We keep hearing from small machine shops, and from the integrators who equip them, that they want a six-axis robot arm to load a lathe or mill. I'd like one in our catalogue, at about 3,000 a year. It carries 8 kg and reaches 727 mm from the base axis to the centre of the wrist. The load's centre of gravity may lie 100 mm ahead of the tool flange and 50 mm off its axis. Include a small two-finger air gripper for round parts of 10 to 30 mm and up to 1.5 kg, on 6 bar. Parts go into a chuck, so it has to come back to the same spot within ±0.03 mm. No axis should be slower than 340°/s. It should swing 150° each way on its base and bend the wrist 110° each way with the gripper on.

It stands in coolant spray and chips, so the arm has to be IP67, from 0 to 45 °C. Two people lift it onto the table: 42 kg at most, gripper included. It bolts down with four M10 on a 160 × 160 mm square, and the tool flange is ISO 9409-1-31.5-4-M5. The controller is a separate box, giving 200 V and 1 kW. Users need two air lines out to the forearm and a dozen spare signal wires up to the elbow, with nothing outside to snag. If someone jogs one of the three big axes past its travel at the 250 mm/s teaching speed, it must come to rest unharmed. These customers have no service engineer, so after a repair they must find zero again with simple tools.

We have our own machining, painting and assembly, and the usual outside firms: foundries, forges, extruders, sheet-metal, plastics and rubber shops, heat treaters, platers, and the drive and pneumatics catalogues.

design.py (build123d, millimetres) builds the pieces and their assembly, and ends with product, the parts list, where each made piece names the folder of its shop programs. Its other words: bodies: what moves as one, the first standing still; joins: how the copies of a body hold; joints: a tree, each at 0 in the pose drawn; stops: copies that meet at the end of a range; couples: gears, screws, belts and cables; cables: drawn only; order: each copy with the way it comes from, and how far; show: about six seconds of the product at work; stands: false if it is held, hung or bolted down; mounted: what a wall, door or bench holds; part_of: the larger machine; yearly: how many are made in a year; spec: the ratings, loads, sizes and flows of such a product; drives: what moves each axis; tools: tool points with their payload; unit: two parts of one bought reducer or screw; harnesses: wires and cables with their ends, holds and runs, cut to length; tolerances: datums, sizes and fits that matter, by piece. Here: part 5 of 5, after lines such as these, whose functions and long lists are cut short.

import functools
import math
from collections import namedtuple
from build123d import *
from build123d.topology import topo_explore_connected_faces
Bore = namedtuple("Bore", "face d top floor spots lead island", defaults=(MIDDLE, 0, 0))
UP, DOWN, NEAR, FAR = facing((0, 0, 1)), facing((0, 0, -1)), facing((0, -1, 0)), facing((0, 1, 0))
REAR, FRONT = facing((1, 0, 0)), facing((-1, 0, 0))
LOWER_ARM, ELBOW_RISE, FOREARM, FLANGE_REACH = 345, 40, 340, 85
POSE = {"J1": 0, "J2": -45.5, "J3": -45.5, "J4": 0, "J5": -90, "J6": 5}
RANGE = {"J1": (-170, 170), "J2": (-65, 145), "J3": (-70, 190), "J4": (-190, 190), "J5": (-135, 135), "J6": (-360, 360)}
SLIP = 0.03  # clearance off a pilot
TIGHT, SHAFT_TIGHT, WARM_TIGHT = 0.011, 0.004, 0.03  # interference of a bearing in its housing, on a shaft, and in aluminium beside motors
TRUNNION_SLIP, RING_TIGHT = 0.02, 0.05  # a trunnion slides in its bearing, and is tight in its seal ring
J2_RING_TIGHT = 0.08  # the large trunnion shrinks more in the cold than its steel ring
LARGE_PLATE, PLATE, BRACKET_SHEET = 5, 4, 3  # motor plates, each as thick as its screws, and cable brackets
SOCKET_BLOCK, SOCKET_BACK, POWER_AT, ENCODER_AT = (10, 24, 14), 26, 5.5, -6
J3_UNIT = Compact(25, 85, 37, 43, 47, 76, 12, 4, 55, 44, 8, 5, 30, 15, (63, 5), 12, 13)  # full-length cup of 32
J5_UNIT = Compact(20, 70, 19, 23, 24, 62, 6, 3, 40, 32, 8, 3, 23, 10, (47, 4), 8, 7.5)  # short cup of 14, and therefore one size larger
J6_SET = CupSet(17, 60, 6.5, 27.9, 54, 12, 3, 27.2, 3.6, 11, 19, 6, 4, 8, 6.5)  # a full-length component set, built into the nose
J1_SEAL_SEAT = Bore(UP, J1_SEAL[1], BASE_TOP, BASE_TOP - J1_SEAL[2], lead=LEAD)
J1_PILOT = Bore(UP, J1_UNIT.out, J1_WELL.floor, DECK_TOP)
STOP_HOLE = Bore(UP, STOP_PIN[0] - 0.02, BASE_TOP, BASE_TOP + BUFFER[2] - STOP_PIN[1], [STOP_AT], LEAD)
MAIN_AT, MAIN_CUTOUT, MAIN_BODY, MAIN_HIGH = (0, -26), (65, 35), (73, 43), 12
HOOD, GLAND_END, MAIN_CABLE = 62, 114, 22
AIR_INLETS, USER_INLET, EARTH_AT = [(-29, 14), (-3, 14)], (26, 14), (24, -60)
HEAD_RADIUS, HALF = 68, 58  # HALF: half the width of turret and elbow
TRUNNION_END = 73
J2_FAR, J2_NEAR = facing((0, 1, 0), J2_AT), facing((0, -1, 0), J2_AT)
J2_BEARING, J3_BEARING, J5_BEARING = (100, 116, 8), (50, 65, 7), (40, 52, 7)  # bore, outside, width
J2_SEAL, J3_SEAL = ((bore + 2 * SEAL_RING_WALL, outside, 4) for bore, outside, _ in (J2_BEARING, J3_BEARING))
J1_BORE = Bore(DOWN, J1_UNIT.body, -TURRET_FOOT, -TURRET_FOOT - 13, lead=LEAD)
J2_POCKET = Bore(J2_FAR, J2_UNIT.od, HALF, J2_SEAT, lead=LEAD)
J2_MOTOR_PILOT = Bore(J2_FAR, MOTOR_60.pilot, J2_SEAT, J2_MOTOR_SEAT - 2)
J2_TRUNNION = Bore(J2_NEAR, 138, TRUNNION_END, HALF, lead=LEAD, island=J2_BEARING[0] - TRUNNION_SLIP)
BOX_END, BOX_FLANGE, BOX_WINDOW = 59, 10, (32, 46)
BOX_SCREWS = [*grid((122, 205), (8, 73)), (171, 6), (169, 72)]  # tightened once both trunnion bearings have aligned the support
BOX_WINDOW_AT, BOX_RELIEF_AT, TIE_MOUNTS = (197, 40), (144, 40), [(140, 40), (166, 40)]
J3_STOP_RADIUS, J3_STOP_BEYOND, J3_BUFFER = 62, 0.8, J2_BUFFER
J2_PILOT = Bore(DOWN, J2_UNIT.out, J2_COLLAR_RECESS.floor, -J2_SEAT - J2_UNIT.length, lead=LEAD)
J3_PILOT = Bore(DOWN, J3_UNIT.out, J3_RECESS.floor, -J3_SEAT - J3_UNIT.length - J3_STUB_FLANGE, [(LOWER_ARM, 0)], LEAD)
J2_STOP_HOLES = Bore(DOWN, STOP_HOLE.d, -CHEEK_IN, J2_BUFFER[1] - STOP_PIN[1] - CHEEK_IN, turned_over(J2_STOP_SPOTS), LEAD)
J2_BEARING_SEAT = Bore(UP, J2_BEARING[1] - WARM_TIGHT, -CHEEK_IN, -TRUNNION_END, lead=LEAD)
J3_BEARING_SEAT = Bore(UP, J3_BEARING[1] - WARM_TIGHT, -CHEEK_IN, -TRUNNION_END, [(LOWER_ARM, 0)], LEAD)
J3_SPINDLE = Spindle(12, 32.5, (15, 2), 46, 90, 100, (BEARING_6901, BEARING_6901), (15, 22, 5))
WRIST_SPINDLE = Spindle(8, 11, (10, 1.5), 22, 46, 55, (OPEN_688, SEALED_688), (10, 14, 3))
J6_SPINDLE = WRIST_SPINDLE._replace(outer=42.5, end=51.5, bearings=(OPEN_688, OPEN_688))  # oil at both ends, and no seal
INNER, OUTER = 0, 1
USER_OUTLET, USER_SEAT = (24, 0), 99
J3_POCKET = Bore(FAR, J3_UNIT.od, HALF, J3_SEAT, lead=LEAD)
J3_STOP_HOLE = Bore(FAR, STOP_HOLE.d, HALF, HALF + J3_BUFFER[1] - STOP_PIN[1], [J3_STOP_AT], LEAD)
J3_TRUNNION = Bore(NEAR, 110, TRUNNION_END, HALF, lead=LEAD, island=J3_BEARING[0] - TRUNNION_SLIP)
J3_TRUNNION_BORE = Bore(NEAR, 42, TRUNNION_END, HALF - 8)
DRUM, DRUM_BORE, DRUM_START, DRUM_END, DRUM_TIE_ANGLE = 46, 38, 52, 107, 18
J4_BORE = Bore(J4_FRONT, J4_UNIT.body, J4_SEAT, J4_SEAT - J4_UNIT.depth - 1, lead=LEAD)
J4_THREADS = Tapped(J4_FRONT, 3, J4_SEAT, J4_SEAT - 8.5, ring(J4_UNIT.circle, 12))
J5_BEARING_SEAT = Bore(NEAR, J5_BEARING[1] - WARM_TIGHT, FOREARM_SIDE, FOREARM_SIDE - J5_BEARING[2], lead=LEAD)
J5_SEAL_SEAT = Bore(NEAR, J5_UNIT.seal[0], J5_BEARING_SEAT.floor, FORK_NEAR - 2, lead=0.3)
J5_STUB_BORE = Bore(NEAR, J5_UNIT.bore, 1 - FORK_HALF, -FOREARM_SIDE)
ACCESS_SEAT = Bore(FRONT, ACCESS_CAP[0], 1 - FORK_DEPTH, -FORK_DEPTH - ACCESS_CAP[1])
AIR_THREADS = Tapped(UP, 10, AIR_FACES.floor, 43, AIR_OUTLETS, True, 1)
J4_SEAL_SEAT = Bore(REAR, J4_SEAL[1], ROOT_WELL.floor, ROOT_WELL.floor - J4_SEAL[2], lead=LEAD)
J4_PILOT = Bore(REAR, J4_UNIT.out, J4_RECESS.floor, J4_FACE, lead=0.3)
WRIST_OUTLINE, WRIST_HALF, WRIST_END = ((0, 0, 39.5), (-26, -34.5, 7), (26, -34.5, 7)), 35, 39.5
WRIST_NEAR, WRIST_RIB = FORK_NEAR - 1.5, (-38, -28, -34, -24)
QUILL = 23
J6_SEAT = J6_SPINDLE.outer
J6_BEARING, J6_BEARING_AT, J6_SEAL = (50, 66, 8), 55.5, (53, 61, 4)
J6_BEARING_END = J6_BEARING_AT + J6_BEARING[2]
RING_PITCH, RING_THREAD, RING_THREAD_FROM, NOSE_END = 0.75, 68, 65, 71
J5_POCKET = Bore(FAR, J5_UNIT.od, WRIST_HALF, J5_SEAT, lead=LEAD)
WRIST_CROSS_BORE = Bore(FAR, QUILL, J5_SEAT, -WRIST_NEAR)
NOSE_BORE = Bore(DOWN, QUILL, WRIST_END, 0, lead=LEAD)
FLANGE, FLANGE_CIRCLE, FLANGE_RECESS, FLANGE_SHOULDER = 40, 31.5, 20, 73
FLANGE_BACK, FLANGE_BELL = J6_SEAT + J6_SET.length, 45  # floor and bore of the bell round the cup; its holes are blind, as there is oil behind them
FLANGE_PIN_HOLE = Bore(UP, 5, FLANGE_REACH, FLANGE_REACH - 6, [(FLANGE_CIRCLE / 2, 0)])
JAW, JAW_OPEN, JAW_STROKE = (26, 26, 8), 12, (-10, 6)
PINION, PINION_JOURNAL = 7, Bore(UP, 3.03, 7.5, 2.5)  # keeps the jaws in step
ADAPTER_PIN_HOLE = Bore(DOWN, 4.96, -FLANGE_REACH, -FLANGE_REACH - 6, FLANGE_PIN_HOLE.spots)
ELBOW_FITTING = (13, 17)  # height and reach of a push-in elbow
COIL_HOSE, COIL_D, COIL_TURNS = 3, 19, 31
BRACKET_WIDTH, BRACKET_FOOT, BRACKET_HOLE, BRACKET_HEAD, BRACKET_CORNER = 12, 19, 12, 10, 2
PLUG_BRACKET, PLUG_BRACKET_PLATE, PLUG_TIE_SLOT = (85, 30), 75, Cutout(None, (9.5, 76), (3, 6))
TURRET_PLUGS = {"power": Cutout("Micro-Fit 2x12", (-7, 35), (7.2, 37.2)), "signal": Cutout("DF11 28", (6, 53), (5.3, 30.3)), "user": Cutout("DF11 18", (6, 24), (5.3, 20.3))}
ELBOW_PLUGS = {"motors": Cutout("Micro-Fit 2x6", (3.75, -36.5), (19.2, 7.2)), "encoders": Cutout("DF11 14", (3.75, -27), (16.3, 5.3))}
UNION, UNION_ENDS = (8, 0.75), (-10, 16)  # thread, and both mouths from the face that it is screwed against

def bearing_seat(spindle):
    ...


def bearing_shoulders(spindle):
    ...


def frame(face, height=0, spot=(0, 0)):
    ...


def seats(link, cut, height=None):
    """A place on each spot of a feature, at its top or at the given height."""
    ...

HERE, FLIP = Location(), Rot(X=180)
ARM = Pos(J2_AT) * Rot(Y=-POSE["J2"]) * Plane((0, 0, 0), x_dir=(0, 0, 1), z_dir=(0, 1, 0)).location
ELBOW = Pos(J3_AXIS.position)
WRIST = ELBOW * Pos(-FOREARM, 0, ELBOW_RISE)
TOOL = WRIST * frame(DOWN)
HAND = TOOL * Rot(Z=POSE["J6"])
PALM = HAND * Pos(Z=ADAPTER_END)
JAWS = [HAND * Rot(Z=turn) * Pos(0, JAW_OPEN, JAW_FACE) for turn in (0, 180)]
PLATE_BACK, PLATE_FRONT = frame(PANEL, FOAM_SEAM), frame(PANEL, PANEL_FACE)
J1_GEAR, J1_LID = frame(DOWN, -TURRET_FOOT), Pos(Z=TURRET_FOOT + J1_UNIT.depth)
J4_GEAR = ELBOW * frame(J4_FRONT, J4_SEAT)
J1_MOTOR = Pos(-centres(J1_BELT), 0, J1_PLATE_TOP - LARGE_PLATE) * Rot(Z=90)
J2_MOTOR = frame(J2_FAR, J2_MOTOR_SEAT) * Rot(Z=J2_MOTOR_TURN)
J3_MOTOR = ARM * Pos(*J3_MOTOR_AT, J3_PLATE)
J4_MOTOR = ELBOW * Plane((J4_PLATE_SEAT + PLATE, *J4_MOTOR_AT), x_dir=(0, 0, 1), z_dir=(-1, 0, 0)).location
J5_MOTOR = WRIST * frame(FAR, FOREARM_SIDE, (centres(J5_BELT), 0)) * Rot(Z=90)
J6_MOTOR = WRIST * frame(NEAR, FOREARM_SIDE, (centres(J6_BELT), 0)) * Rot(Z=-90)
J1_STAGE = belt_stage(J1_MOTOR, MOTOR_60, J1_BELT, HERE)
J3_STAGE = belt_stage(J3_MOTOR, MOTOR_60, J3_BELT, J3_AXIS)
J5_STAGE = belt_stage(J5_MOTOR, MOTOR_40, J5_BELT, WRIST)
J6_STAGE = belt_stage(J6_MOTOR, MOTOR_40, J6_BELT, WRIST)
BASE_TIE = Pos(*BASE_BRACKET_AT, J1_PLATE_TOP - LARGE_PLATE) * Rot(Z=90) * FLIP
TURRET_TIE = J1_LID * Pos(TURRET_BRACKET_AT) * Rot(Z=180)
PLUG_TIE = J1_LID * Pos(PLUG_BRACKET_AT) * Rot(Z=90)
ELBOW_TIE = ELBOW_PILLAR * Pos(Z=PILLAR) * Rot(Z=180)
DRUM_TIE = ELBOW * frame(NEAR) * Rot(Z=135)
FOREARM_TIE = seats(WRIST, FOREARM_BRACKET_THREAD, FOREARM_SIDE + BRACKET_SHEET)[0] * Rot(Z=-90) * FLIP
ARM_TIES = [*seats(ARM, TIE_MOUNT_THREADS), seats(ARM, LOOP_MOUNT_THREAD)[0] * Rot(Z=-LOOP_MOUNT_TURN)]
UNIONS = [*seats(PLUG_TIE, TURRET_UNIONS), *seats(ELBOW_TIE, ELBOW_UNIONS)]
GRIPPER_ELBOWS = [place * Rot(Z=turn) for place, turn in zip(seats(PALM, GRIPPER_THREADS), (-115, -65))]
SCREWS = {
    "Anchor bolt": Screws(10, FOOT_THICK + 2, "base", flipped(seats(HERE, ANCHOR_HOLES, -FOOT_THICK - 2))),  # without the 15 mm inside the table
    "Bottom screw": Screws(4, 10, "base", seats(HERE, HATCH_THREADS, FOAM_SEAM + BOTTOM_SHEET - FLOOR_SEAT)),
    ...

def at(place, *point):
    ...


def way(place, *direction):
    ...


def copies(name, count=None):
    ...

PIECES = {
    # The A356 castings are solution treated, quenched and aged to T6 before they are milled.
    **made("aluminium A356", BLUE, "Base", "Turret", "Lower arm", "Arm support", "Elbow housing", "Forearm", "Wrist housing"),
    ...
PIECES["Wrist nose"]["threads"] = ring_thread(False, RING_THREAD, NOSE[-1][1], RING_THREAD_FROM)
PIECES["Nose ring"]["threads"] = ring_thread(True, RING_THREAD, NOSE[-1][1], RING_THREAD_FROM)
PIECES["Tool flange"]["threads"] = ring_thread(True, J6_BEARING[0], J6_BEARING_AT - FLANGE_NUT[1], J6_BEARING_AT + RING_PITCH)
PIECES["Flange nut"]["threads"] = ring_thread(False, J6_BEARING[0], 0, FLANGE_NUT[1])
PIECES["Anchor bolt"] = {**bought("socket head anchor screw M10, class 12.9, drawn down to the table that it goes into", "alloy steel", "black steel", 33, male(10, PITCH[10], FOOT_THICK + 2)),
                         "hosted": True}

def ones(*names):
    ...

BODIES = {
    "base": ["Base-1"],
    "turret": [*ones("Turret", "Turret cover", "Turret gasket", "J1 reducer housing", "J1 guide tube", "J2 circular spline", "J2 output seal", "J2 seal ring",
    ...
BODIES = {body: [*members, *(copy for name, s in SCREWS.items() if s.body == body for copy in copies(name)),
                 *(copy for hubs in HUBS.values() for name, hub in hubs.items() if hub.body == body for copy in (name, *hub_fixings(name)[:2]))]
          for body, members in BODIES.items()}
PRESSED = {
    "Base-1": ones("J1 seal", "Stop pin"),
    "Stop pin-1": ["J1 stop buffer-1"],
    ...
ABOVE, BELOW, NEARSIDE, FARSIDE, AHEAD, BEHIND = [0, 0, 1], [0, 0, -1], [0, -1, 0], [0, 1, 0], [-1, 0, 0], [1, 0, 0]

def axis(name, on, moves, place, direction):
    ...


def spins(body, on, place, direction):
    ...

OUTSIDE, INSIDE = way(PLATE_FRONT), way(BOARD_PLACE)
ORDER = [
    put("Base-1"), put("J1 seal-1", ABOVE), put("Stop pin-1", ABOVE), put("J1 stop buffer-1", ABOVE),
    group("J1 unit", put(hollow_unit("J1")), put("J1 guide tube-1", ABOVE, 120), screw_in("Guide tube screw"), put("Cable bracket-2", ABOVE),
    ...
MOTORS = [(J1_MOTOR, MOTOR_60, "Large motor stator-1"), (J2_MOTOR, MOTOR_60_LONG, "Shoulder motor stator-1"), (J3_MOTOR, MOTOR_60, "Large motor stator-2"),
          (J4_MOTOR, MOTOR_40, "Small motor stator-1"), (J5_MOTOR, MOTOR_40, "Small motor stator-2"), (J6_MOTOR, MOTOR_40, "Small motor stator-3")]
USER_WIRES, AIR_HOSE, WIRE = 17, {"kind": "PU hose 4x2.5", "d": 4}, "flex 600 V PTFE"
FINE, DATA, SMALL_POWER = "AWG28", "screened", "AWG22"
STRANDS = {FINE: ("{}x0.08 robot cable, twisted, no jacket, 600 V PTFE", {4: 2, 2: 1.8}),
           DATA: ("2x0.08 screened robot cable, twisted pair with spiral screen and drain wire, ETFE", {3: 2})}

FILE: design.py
LOOP_STRANDS = {**STRANDS, SMALL_POWER: ("4x0.34 robot cable, twisted, no jacket, 600 V PTFE", {4: 2.7})}  # where the harness only bends
POWER_CONTACTS, SIGNAL_CONTACTS = 24, 36
EARTH_PIN = POWER_CONTACTS + SIGNAL_CONTACTS + 1
MAIN_PLUG, MAIN_AMPS = f"heavy-duty {EARTH_PIN}", 10


def end(on, by, place, point=(0, 0, 0), out=(0, 0, 1), **more):
    return {"on": on, "by": by, "at": at(place, *point), "out": way(place, *out), **more}


def tie(on, place, point, along, **more):
    return {"tie": on, "at": at(place, *point), "along": way(place, *along), **more}


def lead(place, *points):
    return [at(place, *point) for point in points]


def sleeved(*via):
    """Braid guards the runs that slide on castings. In the guide tubes of J1 and J4 the wires lie loose and greased, to take the twist one by one."""
    return {"via": list(via), "cover": "braid"}


def breakout(place, point, along):
    return {"at": at(place, *point), "along": way(place, *along)}


def motor_ends(*axes, **more):
    """The power plugs have Micro-Fit+ contacts. J3, J5 and J6 are plugged while their motors are still held off their seats."""
    plugs = (("power", "Micro-Fit 2x3", POWER_AT, {"amps": 12.5}), ("encoder", "JST GH 7", ENCODER_AT, {}))
    return {f"J{k} {name}": end(stator, plug, place, (motor.frame / 2 + SOCKET_BLOCK[0] / 2, y, -SOCKET_BACK), BELOW, row=way(place, 0, 1, 0),
                                keyed="marked, and cut to reach one motor", **rating, **more)
            for k, (place, motor, stator) in enumerate(MOTORS, 1) if k in axes for name, plug, y, rating in plugs}


def parting(bracket, face, plugs, unions, side, other, **more):
    """The ends of one harness at a bracket: on its face (side 1) or its back (side -1), where they meet those of the other."""
    housings = {name: end(bracket, cut.plug, face, (*cut.at, -BRACKET_SHEET / 2), (0, 0, side), row=way(face, *((1, 0, 0) if cut.size[0] > cut.size[1] else (0, 1, 0))),
                          mates=f"{other}.{name}", keyed="coded housings", **more) for name, cut in plugs.items()}
    return {**housings, **{f"union {k}": end(f"Hose union-{k}", "fitting", UNIONS[k - 1], (0, 0, UNION_ENDS[side > 0]), (0, 0, side)) for k in unions}}


def turret_parting(side, other, **more):
    return parting("Turret plug bracket-1", PLUG_TIE * frame(REAR, BRACKET_HOLE), TURRET_PLUGS, (1, 2), side, other, **more)


def elbow_parting(side, other):
    return parting("Elbow cable bracket-1", ELBOW_TIE * frame(UP, BRACKET_SHEET), ELBOW_PLUGS, (3, 4), side, other)


def axis_lines(k):
    """Net, size, colour and amps of the thirteen lines of an axis."""
    size, amps = ("AWG18", 3.8) if k == 2 else ("AWG18", 2.5) if k <= 3 else (SMALL_POWER, 1.6)
    return [(f"J{k} U", size, "red", amps), (f"J{k} V", size, "white", amps), (f"J{k} W", size, "blue", amps), (f"J{k} PE", size, "green-yellow", 0),
            (f"J{k} BRAKE+", FINE, "orange 0.14 mm2", 0.3), ("BRAKE-", FINE, "grey 0.14 mm2", 0.3),
            (f"J{k} 5V", FINE, "red 0.14 mm2", 0.15), (f"J{k} 0V", FINE, "black 0.14 mm2", 0.15),
            (f"J{k} DATA+", DATA, "blue", 0.02), (f"J{k} DATA-", DATA, "white", 0.02), ("SCREEN", DATA, "grey", 0),
            (f"BAT{k}", FINE, "pink", 0.001), ("GND", FINE, "grey", 0.001)]


def pins(plug, count, place=0, after=0):
    return [(plug, after + place * count + pin) for pin in range(1, count + 1)]


def at_main(k):
    """Two axes share a signal contact for their brakes' return, and another for their screens; these take twice the wire."""
    brake, *encoder = pins("main", 5, k - 1, POWER_CONTACTS)
    brake_return, screen = pins("main", 2, (k - 1) // 2, POWER_CONTACTS + 5 * len(MOTORS))
    return [*pins("main", 4, k - 1), brake, brake_return, *encoder, screen, *pins("battery", 2, k - 1)]


def at_turret(k):
    return [*pins("power", 6, k - 3), *pins("signal", 7, k - 3)]


def at_elbow(k):
    return [*pins("motors", 6, k - 5), *pins("encoders", 7, k - 5)]


def at_motor(k):
    return [*pins(f"J{k} power", 6), *pins(f"J{k} encoder", 7)]


def lines_of(start, finishes):
    """The lines of some axes, each with the pins at its ends."""
    return [line for k, finish in finishes.items() for line in zip(axis_lines(k), start(k), finish(k))]


def user_lines(start, finish):
    return [((f"USER{pin}", FINE, "violet", 0.2), (start, pin), (finish, pin)) for pin in range(1, USER_WIRES + 1)]


def earth_line(start, finish):
    return ("PE", "2.5 mm2", "green-yellow", 0), start, finish


def conductors(lines, *hoses, strands=STRANDS):
    """The wires and cables of a harness."""
    lots, wires, cables = {}, [], []
    for (net, size, colour, amps), (start, start_pin), (finish, finish_pin) in lines:
        lots.setdefault((start, finish, size), []).append([net, str(start_pin), str(finish_pin), colour, amps])
    for (start, finish, size), lot in lots.items():
        kind, across = strands.get(size, (None, {}))
        most = max(across, default=1)
        for cores in (lot[first:first + most] for first in range(0, len(lot), most)):
            if len(cores) in across:
                cables.append({"kind": kind.format(len(cores)), "d": across[len(cores)], "from": start, "to": finish, "cores": cores})
            else:
                wires += [[net, f"{start}.{a}", f"{finish}.{b}", f"{size} {WIRE} {colour}", amps] for net, a, b, colour, amps in cores]
    return {"wires": wires, "cables": [*cables, *hoses]}


def hose(start, finish):
    return {**AIR_HOSE, "from": start, "to": finish}


AIR_OUTLET_PLACES = seats(WRIST, AIR_THREADS)
# Where the lines of each axis end, in each of the three harnesses
BASE_AXES = {1: at_motor, 2: at_motor, 3: at_turret, 4: at_turret, 5: at_turret, 6: at_turret}
ARM_AXES = {3: at_motor, 4: at_motor, 5: at_elbow, 6: at_elbow}
FOREARM_AXES = {5: at_motor, 6: at_motor}
BASE_HARNESS = {
    "name": "Base",
    "after": "Base bracket screw-1",
    "ends": {
        # The power contacts' ratings; the brakes' and encoders' lines go to finer signal contacts
        "main": end("Connector plate-1", MAIN_PLUG, PLATE_FRONT, (*MAIN_AT, -MAIN_HIGH), BELOW, drawn="Main socket-1", amps=MAIN_AMPS, mm2=2.5),
        "earth": end("Earth screw-1", "ring M4", PLATE_BACK, (*EARTH_AT, 0), (-1, 0, 0), row=INSIDE),  # a lug for 6 mm2, which takes both wires
        "frame": end("Frame earth screw-1", "ring M4", SCREWS["Frame earth screw"].places[0], out=(1, 0, 0), row=OUTSIDE),
        "battery": {"board": "Battery board-1", "ref": "J1"},
        "user in": end("Base user socket-1", "M12 17", PLATE_FRONT, (*USER_INLET, -12), BELOW, exit=way(PLATE_FRONT, 0, -1, 0)),
        **{f"air in {k}": end(f"Air inlet-{k}", "fitting", PLATE_FRONT, (*spot, -12), BELOW) for k, spot in enumerate(AIR_INLETS, 1)},
        **motor_ends(1),
        **motor_ends(2, after="J2 motor screw-1"),
        **turret_parting(1, "Arm", fitted_in_place=True),  # the crimped contacts pass the J1 tube, and then go into their housings
    },
    "holds": {
        "base": tie("Cable bracket-1", BASE_TIE, (1.5, -9.5, 60), (0, 1, 0)),
        "top": tie("Turret plug bracket-1", PLUG_TIE, (10.5, 22, PLUG_TIE_SLOT.at[1]), (0, 0, 1)),
    },
    "runs": [
        ["main", 165, *lead(HERE, (60, -10, 78), (50, -42, 64), (62, -48, 34), (74, -24, 36), (62, -6, 56)), "base"],
        ["base", 125, *lead(HERE, (52, 2, 55), (80, -12, 38)), "earth"],
        ["base", 140, *lead(HERE, (40, -30, 50), (55, -10, 30), (80, -6, 36)), "frame"],
        ["base", 125, *lead(HERE, (50, 22, 85), (52, 38, 112), (62, 14, 130)), "battery"],
        ["base", 100, *lead(HERE, (48, 22, 66), (58, 38, 84)), "user in"],
        ["base", 120, *lead(HERE, (50, -22, 88), (52, -42, 108)), "air in 1"],
        ["base", 120, *lead(HERE, (56, 14, 86), (48, 14, 114)), "air in 2"],
        ["base", 135, *lead(HERE, (5, 18, 68), (-25, 41, 62), (-51, 38, 78)), "J1 power"],
        ["base", 115, *lead(HERE, (4, 16, 72), (-18, 36, 70), (-40, 35, 86)), "J1 encoder"],
        ["base", 545, *lead(HERE, (7, 0, 85), (0, 0, 115), (0, 0, 180), (0, 0, 245), (6, 0, 280)), "top"],  # its slack coils, and takes part of J1's turn
        ["top", 85, *lead(HERE, (16, -10, 335), (9, -30, 342), (-4, -30, 343)), "J2 power"],
        ["top", 100, *lead(HERE, (15, -6, 340), (6, -28, 354), (-9, -28, 354)), "J2 encoder"],
        ["top", 135, *lead(HERE, (19, 8, 331), (24, 28, 327), (31, 42, 300), (42, 38, 277), (47, 24, 272)), "power"],
        ["top", 120, *lead(HERE, (19, 8, 333), (25, 26, 329), (29, 36, 310), (33, 26, 291)), "signal"],
        ["top", 150, *lead(HERE, (18, 8, 330), (22, 28, 326), (23, 42, 300), (28, 38, 270), (34, 20, 261)), "user"],
        ["top", 115, *lead(HERE, (17, 6, 334), (19, 24, 333), (22, 38, 315), (34, 44, 306), (46, 33, 310)), "union 1"],
        ["top", 110, *lead(HERE, (18, 8, 334), (22, 29, 331), (32, 44, 312), (44, 36, 300)), "union 2"],
    ],
    **conductors([*lines_of(at_main, BASE_AXES), *user_lines("user in", "user"), earth_line(("main", EARTH_PIN), ("earth", 1)), earth_line(("earth", 1), ("frame", 1))],
                 hose("air in 1", "union 1"), hose("air in 2", "union 2")),
}
# Laid into the open support. It bends in a loop at J2 and in a rolling U at J3; the leads of J3 let its motor come right out of the box.
ARM_HARNESS = {
    "name": "Arm",
    "after": "Support screw-1",
    "ends": {
        **turret_parting(-1, "Base"),
        **motor_ends(3, 4),
        "user out": end("Elbow user socket-1", "M12 17", ELBOW, (*USER_OUTLET, USER_SEAT - 12), BELOW, exit=BEHIND),
        **elbow_parting(-1, "Forearm"),
    },
    "holds": {
        "turret fork": breakout(HERE, (4, -22, 282), AHEAD),
        "turret": tie("Cable bracket-2", TURRET_TIE, (21.5, 9.5, 60), (0, 1, 0)),
        "arm low": tie("Tie mount-1", ARM_TIES[0], (-7.5, 0, 14.5), (1, 0, 0)),
        "arm high": tie("Tie mount-2", ARM_TIES[1], (-7.5, 0, 14.5), (1, 0, 0)),
        "loop": tie("Tie mount-3", ARM_TIES[2], (7.5, 0, 14.5), (1, 0, 0)),
        "drum": tie("J3 cable drum-1", DRUM_TIE, (DRUM / 2 + 6.5, 0, 96.5), (0, 1, 0)),
        "elbow fork": breakout(ELBOW, (-9, -63, -1), FARSIDE),
    },
    "runs": [
        ["power", 60, *lead(HERE, (43, -24, 273), (25, -25, 279)), "turret fork"],
        ["signal", 45, *lead(HERE, (29, -19, 287)), "turret fork"],
        ["user", 55, *lead(HERE, (32, -19, 264), (21, -22, 278)), "turret fork"],
        ["union 1", 75, *lead(HERE, (43, -28, 307), (28, -28, 290)), "turret fork"],
        ["union 2", 66, *lead(HERE, (43, -27, 296), (26, -26, 286)), "turret fork"],
        ["turret fork", 46, *lead(HERE, (-12, -21, 284), (-22, -31, 293)), "turret"],
        sleeved("turret", 335, *lead(ARM, (-9, 38, -84), (8, 48, -101), (36, 62, -101), (58, 48, -99), (44, 20, -99), (33, -4, -100), (50, -24, -99), (76, -11, -95), (109, 33, -86)),
                "arm low"),
        ["arm low", 26, "arm high"],
        sleeved("arm high", 245, *lead(ARM, (194, 46, -72), (198, 54, -42), (178, 76, -34), (176, 79, -5), (196, 78, 10), (206, 56, 8), (202, 46, 28)), "J3 power"),
        sleeved("arm high", 250, *lead(ARM, (194, 36, -70), (198, 26, -42), (178, 4, -34), (176, 1, -5), (196, 2, 10), (206, 24, 10), (202, 34, 32)), "J3 encoder"),
        sleeved("arm high", 200, *lead(ARM, (200, 32, -78), (250, 20, -74), (284, 18, -79), (304, 36, -88), (295, 53, -95)), "loop"),
        sleeved("loop", 305, *lead(ARM, (240, 64, -98), (212, 60, -101), (196, 36, -102), (212, 11, -101), (245, 4, -98), (295, -9, -97), (325, -24, -97)), "drum"),
        sleeved("drum", 88, *lead(DRUM_TIE, (22, -19, 97), (3, -15, 94), (2, 2, 79)), "elbow fork"),
        ["elbow fork", 145, *lead(ELBOW, (-4, -42, 14), (2, -28, 24), (20, -19, 24), (46, -12, 22), (50, -1, 15), (38, 2, 13)), "J4 power"],
        ["elbow fork", 145, *lead(ELBOW, (-4, -43, 14), (2, -28, 27), (20, -19, 33), (42, -13, 34), (48, -9, 20), (34, -9, 13)), "J4 encoder"],
        ["elbow fork", 160, *lead(ELBOW, (-4, -44, 18), (14, -42, 38), (54, -30, 52), (58, -8, 56)), "user out"],
        ["elbow fork", 50, *lead(ELBOW, (-5, -42, 10)), "motors"],
        ["elbow fork", 44, *lead(ELBOW, (-3, -42, 5)), "encoders"],
        ["elbow fork", 45, *lead(ELBOW, (-5, -38, -2)), "union 3"],
        ["elbow fork", 31, "union 4"],
    ],
    **conductors([*lines_of(at_turret, ARM_AXES), *user_lines("user", "user out")], hose("union 1", "union 3"), hose("union 2", "union 4"), strands=LOOP_STRANDS),
}
# Unplugged behind the elbow's cover, it lets the J4 belt pass over its ends.
FOREARM_HARNESS = {
    "name": "Forearm",
    "after": "Forearm bracket screw-1",
    "ends": {
        **elbow_parting(1, "Arm"),
        **motor_ends(5, 6),
        **{f"air out {k}": end(f"Air outlet-{k}", "fitting", place, (0, 0, -8), BELOW) for k, place in enumerate(AIR_OUTLET_PLACES, 1)},
    },
    "holds": {
        "elbow": tie("Elbow cable bracket-1", ELBOW_TIE, (5, -9, 49), (0, 0, 1)),
        "forearm": tie("Forearm cable bracket-1", FOREARM_TIE, (19, -8.5, 44), (0, 1, 0)),
    },
    "runs": [
        *([name, length, "elbow"] for name, length in (("motors", 55), ("encoders", 50), ("union 3", 35), ("union 4", 33))),
        ["elbow", 360, *lead(ELBOW, (86, -35, -5), (94, -26, 12), (91, -13, 29), (72, -1, 41), (25, 0, 40), (-15, 0, 40), (-90, 0, 40)), "forearm"],
        ["forearm", 165, *lead(WRIST, (197, -6, -14), (182, -16, -37), (140, -18, -34), (114, -10, -26)), "J5 power"],
        ["forearm", 175, *lead(WRIST, (197, -3, -14), (180, -10, -35), (135, -22, -32), (108, -14, -26)), "J5 encoder"],
        ["forearm", 85, *lead(WRIST, (197, 9, -14), (182, 14, -27), (166, 5, -26)), "J6 power"],
        ["forearm", 95, *lead(WRIST, (198, 12, -10), (187, 18, -25), (176, 6, -27)), "J6 encoder"],
        ["forearm", 65, *lead(WRIST, (195, -4, 14)), "air out 1"],
        ["forearm", 61, *lead(WRIST, (198, 6, 14)), "air out 2"],
    ],
    **conductors(lines_of(at_elbow, FOREARM_AXES), hose("union 3", "air out 1"), hose("union 4", "air out 2")),
}


COIL_LINE = ((150, -18, 63), (143, -38, 62), (133, -58, 56), (122, -75, 34), (110, -78, 2), (97, -78, -31), (81, -75, -58), (58, -69, -78), (29, -60, -82), (-2, -55, -78))


def coiled_hose(k):
    """One line of the gripper's twin hose, which is bought heat-set into a coil and stretches as the wrist moves."""
    curve, count, mouth = Spline(COIL_LINE), 4 * COIL_TURNS, (-ELBOW_FITTING[1], 0, ELBOW_FITTING[0])
    through = [["forearm", at(AIR_OUTLET_PLACES[k], *mouth), way(AIR_OUTLET_PLACES[k], *AHEAD)]]
    for step in range(count):
        share = (step / count * (curve.length - COIL_HOSE) + (1 - k) * COIL_HOSE) / curve.length
        along = curve % share
        side = Vector(1, 0, -1).project_to_plane(Plane((0, 0, 0), z_dir=along)).normalized().rotate(Axis((0, 0, 0), along), 90 * (step + 1))
        through.append(["forearm" if share < 0.85 else "flange", at(WRIST, *(curve @ share + side * COIL_D / 2)), way(WRIST, *(along.cross(side) + along / 7).normalized())])
    through.append(["flange", at(GRIPPER_ELBOWS[k], *mouth), way(GRIPPER_ELBOWS[k], *BEHIND)])
    return {"d": COIL_HOSE, "finish": "black plastic", "through": through}


def leaves(point, toward):
    return {"by": "open", "at": point, "out": toward}

CONTROLLER_CABLE = {
    "name": "Controller cable",
    "ends": {"hood": end("Main socket-1", MAIN_PLUG, PLATE_FRONT, (*MAIN_AT, MAIN_HIGH + GLAND_END), drawn="Main plug-1", amps=MAIN_AMPS),
             "cabinet": leaves([270, -115, 12], [0.8, 0.6, 0])},
    "runs": [["hood", 270, [284, 0, 89], [326, -10, 67], [338, -35, 42], [318, -72, 18], "cabinet"]],
    "cables": [{"kind": "motor, brake and encoder cable, dark grey", "d": MAIN_CABLE, "from": "hood", "to": "cabinet", "amps": 3.8}],
}
AIR_SUPPLY = [{
    "name": f"Air supply {k}",
    "ends": {"inlet": end(f"Air inlet-{k}", "fitting", PLATE_FRONT, (*spot, 35)), "valve": leaves([212, spot[0], 136], [-1, 0, -0.1])},
    "runs": [["inlet", 81, "valve"]],
    "cables": [{"kind": "PU hose 4x2.5, white", "d": 4, "from": "inlet", "to": "valve"}],
} for k, spot in enumerate(AIR_INLETS, 1)]
EARTH_LEAD = {
    "name": "Earth lead",
    "ends": {"stud": end("Earth screw-1", "ring M4", PLATE_FRONT, (*EARTH_AT, 0), (-1, 0, 0), row=OUTSIDE), "earth bar": leaves([200, -30, 2], [-0.6, 0.8, 0])},
    "runs": [["stud", 150, [125, 4, 44], [165, 18, 28], [176, 5, 6], "earth bar"]],
    "wires": [["PE", "stud.1", "earth bar.1", "2.5 mm2 green-yellow"]],
}
HARNESSES = [BASE_HARNESS, ARM_HARNESS, FOREARM_HARNESS, CONTROLLER_CABLE, *AIR_SUPPLY, EARTH_LEAD]


def fit(cut, size="H7", position=0.04):
    """The close tolerances of a feature's bores."""
    return [{"at": at(place), "d": cut.d, "size": size, "position": position} for place in seats(HERE, cut, (cut.top + cut.floor) / 2)]


def bearing_seats(spindle):
    d, (first, second) = bearing_seat(spindle), bearing_shoulders(spindle)
    shoulders = [level(Pos(d / 2 - 0.5, 0, z), 0.02) for z in (first, second)]
    return [*(seat for span in ((first, spindle.inner), (spindle.outer, second)) for seat in fit(Bore(UP, d, *span), "H6", 0.025)), *shoulders]


def journal(d, place, size, **more):
    return {"at": at(place), "d": d, "size": size, **more}


def level(place, band):
    return {"at": at(place), "place": band}


def floors(*cuts):
    """The faces that place a trunnion's bearing along its axis."""
    return [level(frame(cut.face, cut.floor, cut.spots[0]) * Pos(0, cut.island / 2 + 1.5 if cut.island else cut.d / 2 - 1.5), 0.08) for cut in cuts]


def quill_fits(spindle, d):
    """Bearing seats, seal seat and pilot of a stub."""
    middle = Pos(Z=bearing_shoulders(spindle)[INNER] + 2)
    return [*bearing_seats(spindle), journal(spindle.seal[1], middle, "H8"), journal(d - SLIP, middle, "js6", position=0.025)]


def cast(*features):
    return {"general": "ISO 2768-mK", "features": list(features)}


def fine(*features):
    return {"general": "ISO 2768-fH", "features": list(features)}


BOX_JOINT = level(Pos(BOX_RELIEF_AT[0], BOX_SCREWS[0][1], -BOX_END), 0.08)
TOLERANCES = {
    "Base": cast(*fit(J1_PILOT), *fit(J1_SEAL_SEAT, "H8", 0.1), *fit(STOP_HOLE, position=0.2)),
    "Turret": cast(*fit(J1_BORE), *fit(J2_POCKET, position=0.035), *fit(J2_MOTOR_PILOT, position=0.03), *floors(J2_POCKET, J2_TRUNNION),
                   journal(J2_TRUNNION.island, frame(J2_NEAR, TRUNNION_END - 4), "js7", position=0.04)),
    "Elbow housing": cast(*fit(J3_POCKET), *fit(J4_BORE._replace(floor=J4_THREADS.floor)), *floors(J3_POCKET, J3_TRUNNION), *fit(J3_TRUNNION_BORE, position=0.2),
                          *fit(J3_STOP_HOLE, position=0.2), journal(J3_TRUNNION.island, frame(NEAR, TRUNNION_END - 4), "js7", position=0.04)),
    "Lower arm": cast(*fit(J2_PILOT), *fit(J3_PILOT), *fit(J2_STOP_HOLES, position=0.2), *floors(J2_PILOT, J3_PILOT), BOX_JOINT),
    "Arm support": cast(*fit(J2_BEARING_SEAT, "JS7", 0.06), *fit(J3_BEARING_SEAT, "JS6"), *floors(J2_BEARING_SEAT, J3_BEARING_SEAT), BOX_JOINT),
    "Forearm": cast(*fit(J4_PILOT), *fit(J5_BEARING_SEAT, "JS6"), *fit(J5_STUB_BORE), *(seat for cut in (J4_SEAL_SEAT, J5_SEAL_SEAT, ACCESS_SEAT) for seat in fit(cut, "H8", 0.1))),
    "Wrist housing": cast(*fit(J5_POCKET, position=0.03), *fit(WRIST_CROSS_BORE._replace(top=-WRIST_SPINDLE.inner), position=0.03), *fit(NOSE_BORE, position=0.04),
                          level(frame(NEAR, WRIST_NEAR, (0, -25)), 0.05), level(frame(DOWN, WRIST_END, (0, 20)), 0.05)),
    "J3 bearing stub": fine(*quill_fits(J3_SPINDLE, J3_UNIT.bore)),
    "J5 bearing stub": fine(*quill_fits(WRIST_SPINDLE, J5_UNIT.bore)),
    "Wrist trunnion": fine(*quill_fits(WRIST_SPINDLE, QUILL), journal(J5_BEARING[0] - TRUNNION_SLIP, Pos(Z=J5_BEARING_SEAT.floor), "js6", position=0.02, ra=0.4)),
    "Wrist nose": fine(*quill_fits(J6_SPINDLE, QUILL), journal(J6_SET.od, Pos(Z=J6_SEAT + 3), "H7", position=0.025),
                       journal(J6_BEARING[1], Pos(Z=J6_BEARING_AT + 4), "H6", position=0.025)),
    "Nose ring": fine(journal(J6_SEAL[1], Pos(Z=NOSE_END - 2), "H8")),
    "Cup clamp": fine(journal(J6_SET.bore - SLIP, Pos(Z=-2), "js7")),
    "J3 cable drum": cast(journal(J3_TRUNNION_BORE.d + RING_TIGHT, Pos(Z=HALF), "js7")),
    **{name: fine(journal(seal[0], Pos(Z=3), "h8", ra=0.4), journal(trunnion.island - tight, Pos(Z=3), "JS7"))
       for name, trunnion, seal, tight in (("J2 seal ring", J2_TRUNNION, J2_SEAL, J2_RING_TIGHT), ("J3 seal ring", J3_TRUNNION, J3_SEAL, RING_TIGHT))},
    **{name: fine(journal(spindle.d + SHAFT_TIGHT, Pos(Z=spindle.inner + 3), "js5"), journal(spindle.d, Pos(Z=spindle.start + 1), "h6"))
       for name, spindle in (("J3 input shaft", J3_SPINDLE), ("Wrist shaft", WRIST_SPINDLE), ("J6 input shaft", J6_SPINDLE))},
    "Tool flange": fine(*fit(FLANGE_PIN_HOLE, position=0.025), journal(FLANGE, Pos(Z=FLANGE_REACH - 2), "h8"), journal(FLANGE_RECESS, Pos(Z=FLANGE_REACH - 2), "H7"),
                        journal(J6_BEARING[0], Pos(Z=J6_BEARING_AT + 4), "h5"), journal(J6_SEAL[0], Pos(Z=NOSE_END - 2), "h8", ra=0.4),
                        journal(J6_SET.bore, Pos(Z=FLANGE_BACK + 1), "H7", position=0.025)),
    "Gripper adapter": cast(*fit(ADAPTER_PIN_HOLE, position=0.025)),
}
IMMERSION = [{"in": cover, "bar": 0.1} for cover in (*ones("Far arm cover", "Near arm cover", "Elbow cover", "Turret cover", "Bottom plate", "Connector plate"),
                                                     *copies("Forearm cover", 2))]
AIR_LINES = [{"of": "air", "bar": 6, "in": at(PLATE_FRONT, *spot, 30), "out": at(place, 3 - ELBOW_FITTING[1], 0, ELBOW_FITTING[0]), "bore": 2}
             for spot, place in zip(AIR_INLETS, AIR_OUTLET_PLACES)]

product = {
    "name": "Six-axis industrial robot arm (Motoman GP8) with pneumatic gripper",
    "yearly": 3000,
    "pieces": PIECES,
    "bodies": BODIES,
    "joins": [*([copy, seat, "press"] for seat, pressed in PRESSED.items() for copy in pressed),
              ["Main plug-1", "Main socket-1", "clamp"]],  # the socket's latches close over the hood
    "joints": [
        axis("J1", "base", "turret", J1_GEAR, ABOVE),
        axis("J2", "turret", "lower arm", ARM, NEARSIDE),
        axis("J3", "lower arm", "elbow", ELBOW, FARSIDE),
        axis("J4", "elbow", "forearm", J4_GEAR, AHEAD),
        axis("J5", "forearm", "wrist", WRIST, FARSIDE),  # the bare flange's range; with this gripper it ends at 127 degrees each way
        axis("J6", "wrist", "flange", TOOL * Pos(Z=J6_BEARING_END), BELOW),
        spins("J1 input", "base", J1_STAGE.driven, ABOVE),
        spins("J1 rotor", "base", J1_MOTOR, ABOVE),
        spins("J2 rotor", "turret", J2_MOTOR, NEARSIDE),
        spins("J3 input", "lower arm", J3_STAGE.driven, FARSIDE),
        spins("J3 rotor", "lower arm", J3_MOTOR, FARSIDE),
        spins("J4 input", "elbow", J4_GEAR, AHEAD),
        spins("J4 rotor", "elbow", J4_MOTOR, AHEAD),
        spins("J5 input", "forearm", J5_STAGE.driven, FARSIDE),
        spins("J5 rotor", "forearm", J5_MOTOR, FARSIDE),
        spins("J6 input", "wrist", TOOL * Pos(Z=WRIST_END), BELOW),
        spins("J6 cross shaft", "wrist", J6_STAGE.driven, NEARSIDE),
        spins("J6 rotor", "forearm", J6_MOTOR, NEARSIDE),
        spins("pinion", "flange", PALM * Pos(Z=PINION_JOURNAL.top), BELOW),
        *({"name": name, "type": "slide", "on": "flange", "moves": body, "at": at(place), "axis": way(place, 0, 1, 0), "range": JAW_STROKE}
          for name, body, place in zip(("grip", "far jaw"), ("near jaw", "far jaw"), JAWS)),
    ],
    # The axes' ranges are the controller's. J1 to J3 meet buffers just beyond them, whose pins are renewed after a crash at speed.
    "stops": [*({"joint": "grip", "at": end, "between": ["Near jaw-1", "Gripper body-1"]} for end in JAW_STROKE),
              *({"joint": "J3", "at": end + side * J3_STOP_BEYOND - POSE["J3"], "between": ones("J3 stop buffer", "Lower arm")} for side, end in zip((-1, 1), RANGE["J3"]))],
    "couples": [
        {"follows": "J1 input", "drive": "J1", "ratio": 51, "between": ones("J1 reducer input", "J1 reducer housing"), "unit": True},
        {"follows": "J1 rotor", "drive": "J1 input", "between": ["Pulley 22-1", "J1 pulley-1"], "belt": "J1 belt-1"},
        {"follows": "J2 rotor", "drive": "J2", "ratio": -100, "between": ones("J2 wave generator", "J2 flexspline"), "unit": True},
        {"follows": "J3 input", "drive": "J3", "ratio": 81, "between": ones("J3 wave generator", "J3 circular spline"), "unit": True},
        {"follows": "J3 rotor", "drive": "J3 input", "between": ["Pulley 22-2", "J3 pulley-1"], "belt": "J3 belt-1"},
        {"follows": "J4 input", "drive": "J4", "ratio": -80, "between": ones("J4 reducer input", "J4 reducer output"), "unit": True},
        {"follows": "J4 rotor", "drive": "J4 input", "between": ["Pulley 44-1", "J4 pulley-1"], "belt": "J4 belt-1"},
        {"follows": "J5 input", "drive": "J5", "ratio": 81, "between": ones("J5 wave generator", "J5 circular spline"), "unit": True},
        {"follows": "J5 rotor", "drive": "J5 input", "between": ["Pulley 44-2", "Pulley 36-1"], "belt": "J5 belt-1"},
        {"follows": "J6 input", "drive": "J6", "ratio": -50, "between": ones("J6 wave generator", "J6 flexspline"), "unit": True},
        {"follows": "J6 cross shaft", "drive": "J6 input", "ratio": -1, "between": copies("Mitre gear", 2)},
        # The J6 belt passes J5, so its motor also turns with J5; only its share for J6 is coupled here
        {"follows": "J6 rotor", "drive": "J6 cross shaft", "between": ["Pulley 48-1", "Pulley 36-2"], "belt": "J6 belt-1"},
        {"follows": "pinion", "drive": "grip", "ratio": 360 / (math.pi * PINION), "between": ones("Gripper pinion", "Near jaw"), "unit": True},
        {"follows": "far jaw", "drive": "pinion", "ratio": math.pi * PINION / 360, "between": ones("Far jaw", "Gripper pinion"), "unit": True},
    ],
    # rated and peak: the motor through its gearing at 70 to 80%, or the reducer's or the belt's limit where that is lower
    "drives": [
        {"joint": "J1", "by": ["Large motor stator-1", "Large motor rotor-1"], "rated": 76, "peak": 170, "speed": 455, "brake": True},
        {"joint": "J2", "by": ["Shoulder motor stator-1", "Shoulder motor rotor-1"], "rated": 137, "peak": 333, "speed": 385, "brake": True},
        {"joint": "J3", "by": ["Large motor stator-2", "Large motor rotor-2"], "rated": 63, "peak": 137, "speed": 520, "brake": True},
        {"joint": "J4", "by": ["Small motor stator-1", "Small motor rotor-1"], "rated": 22, "peak": 43, "speed": 550, "brake": True},
        {"joint": "J5", "by": ["Small motor stator-2", "Small motor rotor-2"], "rated": 22, "peak": 43, "speed": 550, "brake": True},
        {"joint": "J6", "by": ["Small motor stator-3", "Small motor rotor-3"], "rated": 12.5, "peak": 34, "speed": 1000, "brake": True, "with": "J5"},
        {"joint": "grip", "by": ["Gripper body-1", "Near jaw-1"], "rated": 200, "peak": 240, "speed": 100},  # both pistons of 16 at 6 bar, as one drive
    ],
    "tools": [{"on": "Tool flange-1", "at": at(HAND, 0, 0, FLANGE_REACH), "payload_kg": 8}],  # the arm's rating; this gripper is for work of 1.5 kg
    "harnesses": HARNESSES,
    "cables": [coiled_hose(k) for k in range(2)],
    "order": ORDER,
    "tolerances": TOLERANCES,
    "show": [
        {"move": {"J1": 35, "J2": 85, "J3": 20, "J5": 65, "J6": 35, "grip": 6}, "seconds": 1.3},
        {"move": {"J2": 100, "J3": 22, "J5": 78}, "seconds": 0.5},
        {"move": {"grip": -10}, "seconds": 0.3},
        {"move": {"J1": 0, "J2": 45, "J3": 45, "J5": 0, "J6": 0}, "seconds": 0.9},
        {"move": {"J1": -140, "J2": 60, "J3": 75, "J4": 90, "J5": 45, "J6": -70}, "seconds": 1.4},
        {"move": {"grip": 6}, "seconds": 0.3},
        {"move": {"J1": 0, "J2": 0, "J3": 0, "J4": 0, "J5": 0, "J6": 0, "grip": 0}, "seconds": 1.4},
    ],
    "stands": False,
    "part_of": "machine tending cell, bolted to its mounting plate",
    "mounted": ["Base-1"],  # by the four anchor bolts
    "spec": {"grams": 35700, "volts": 200, "watts": 1000, "ip": 67, "celsius": [0, 45], "loads": IMMERSION, "flows": AIR_LINES,
             "mates": [["Tool flange-1", "PCD 31.5"], ["Base-1", "holes 160"]]},
}
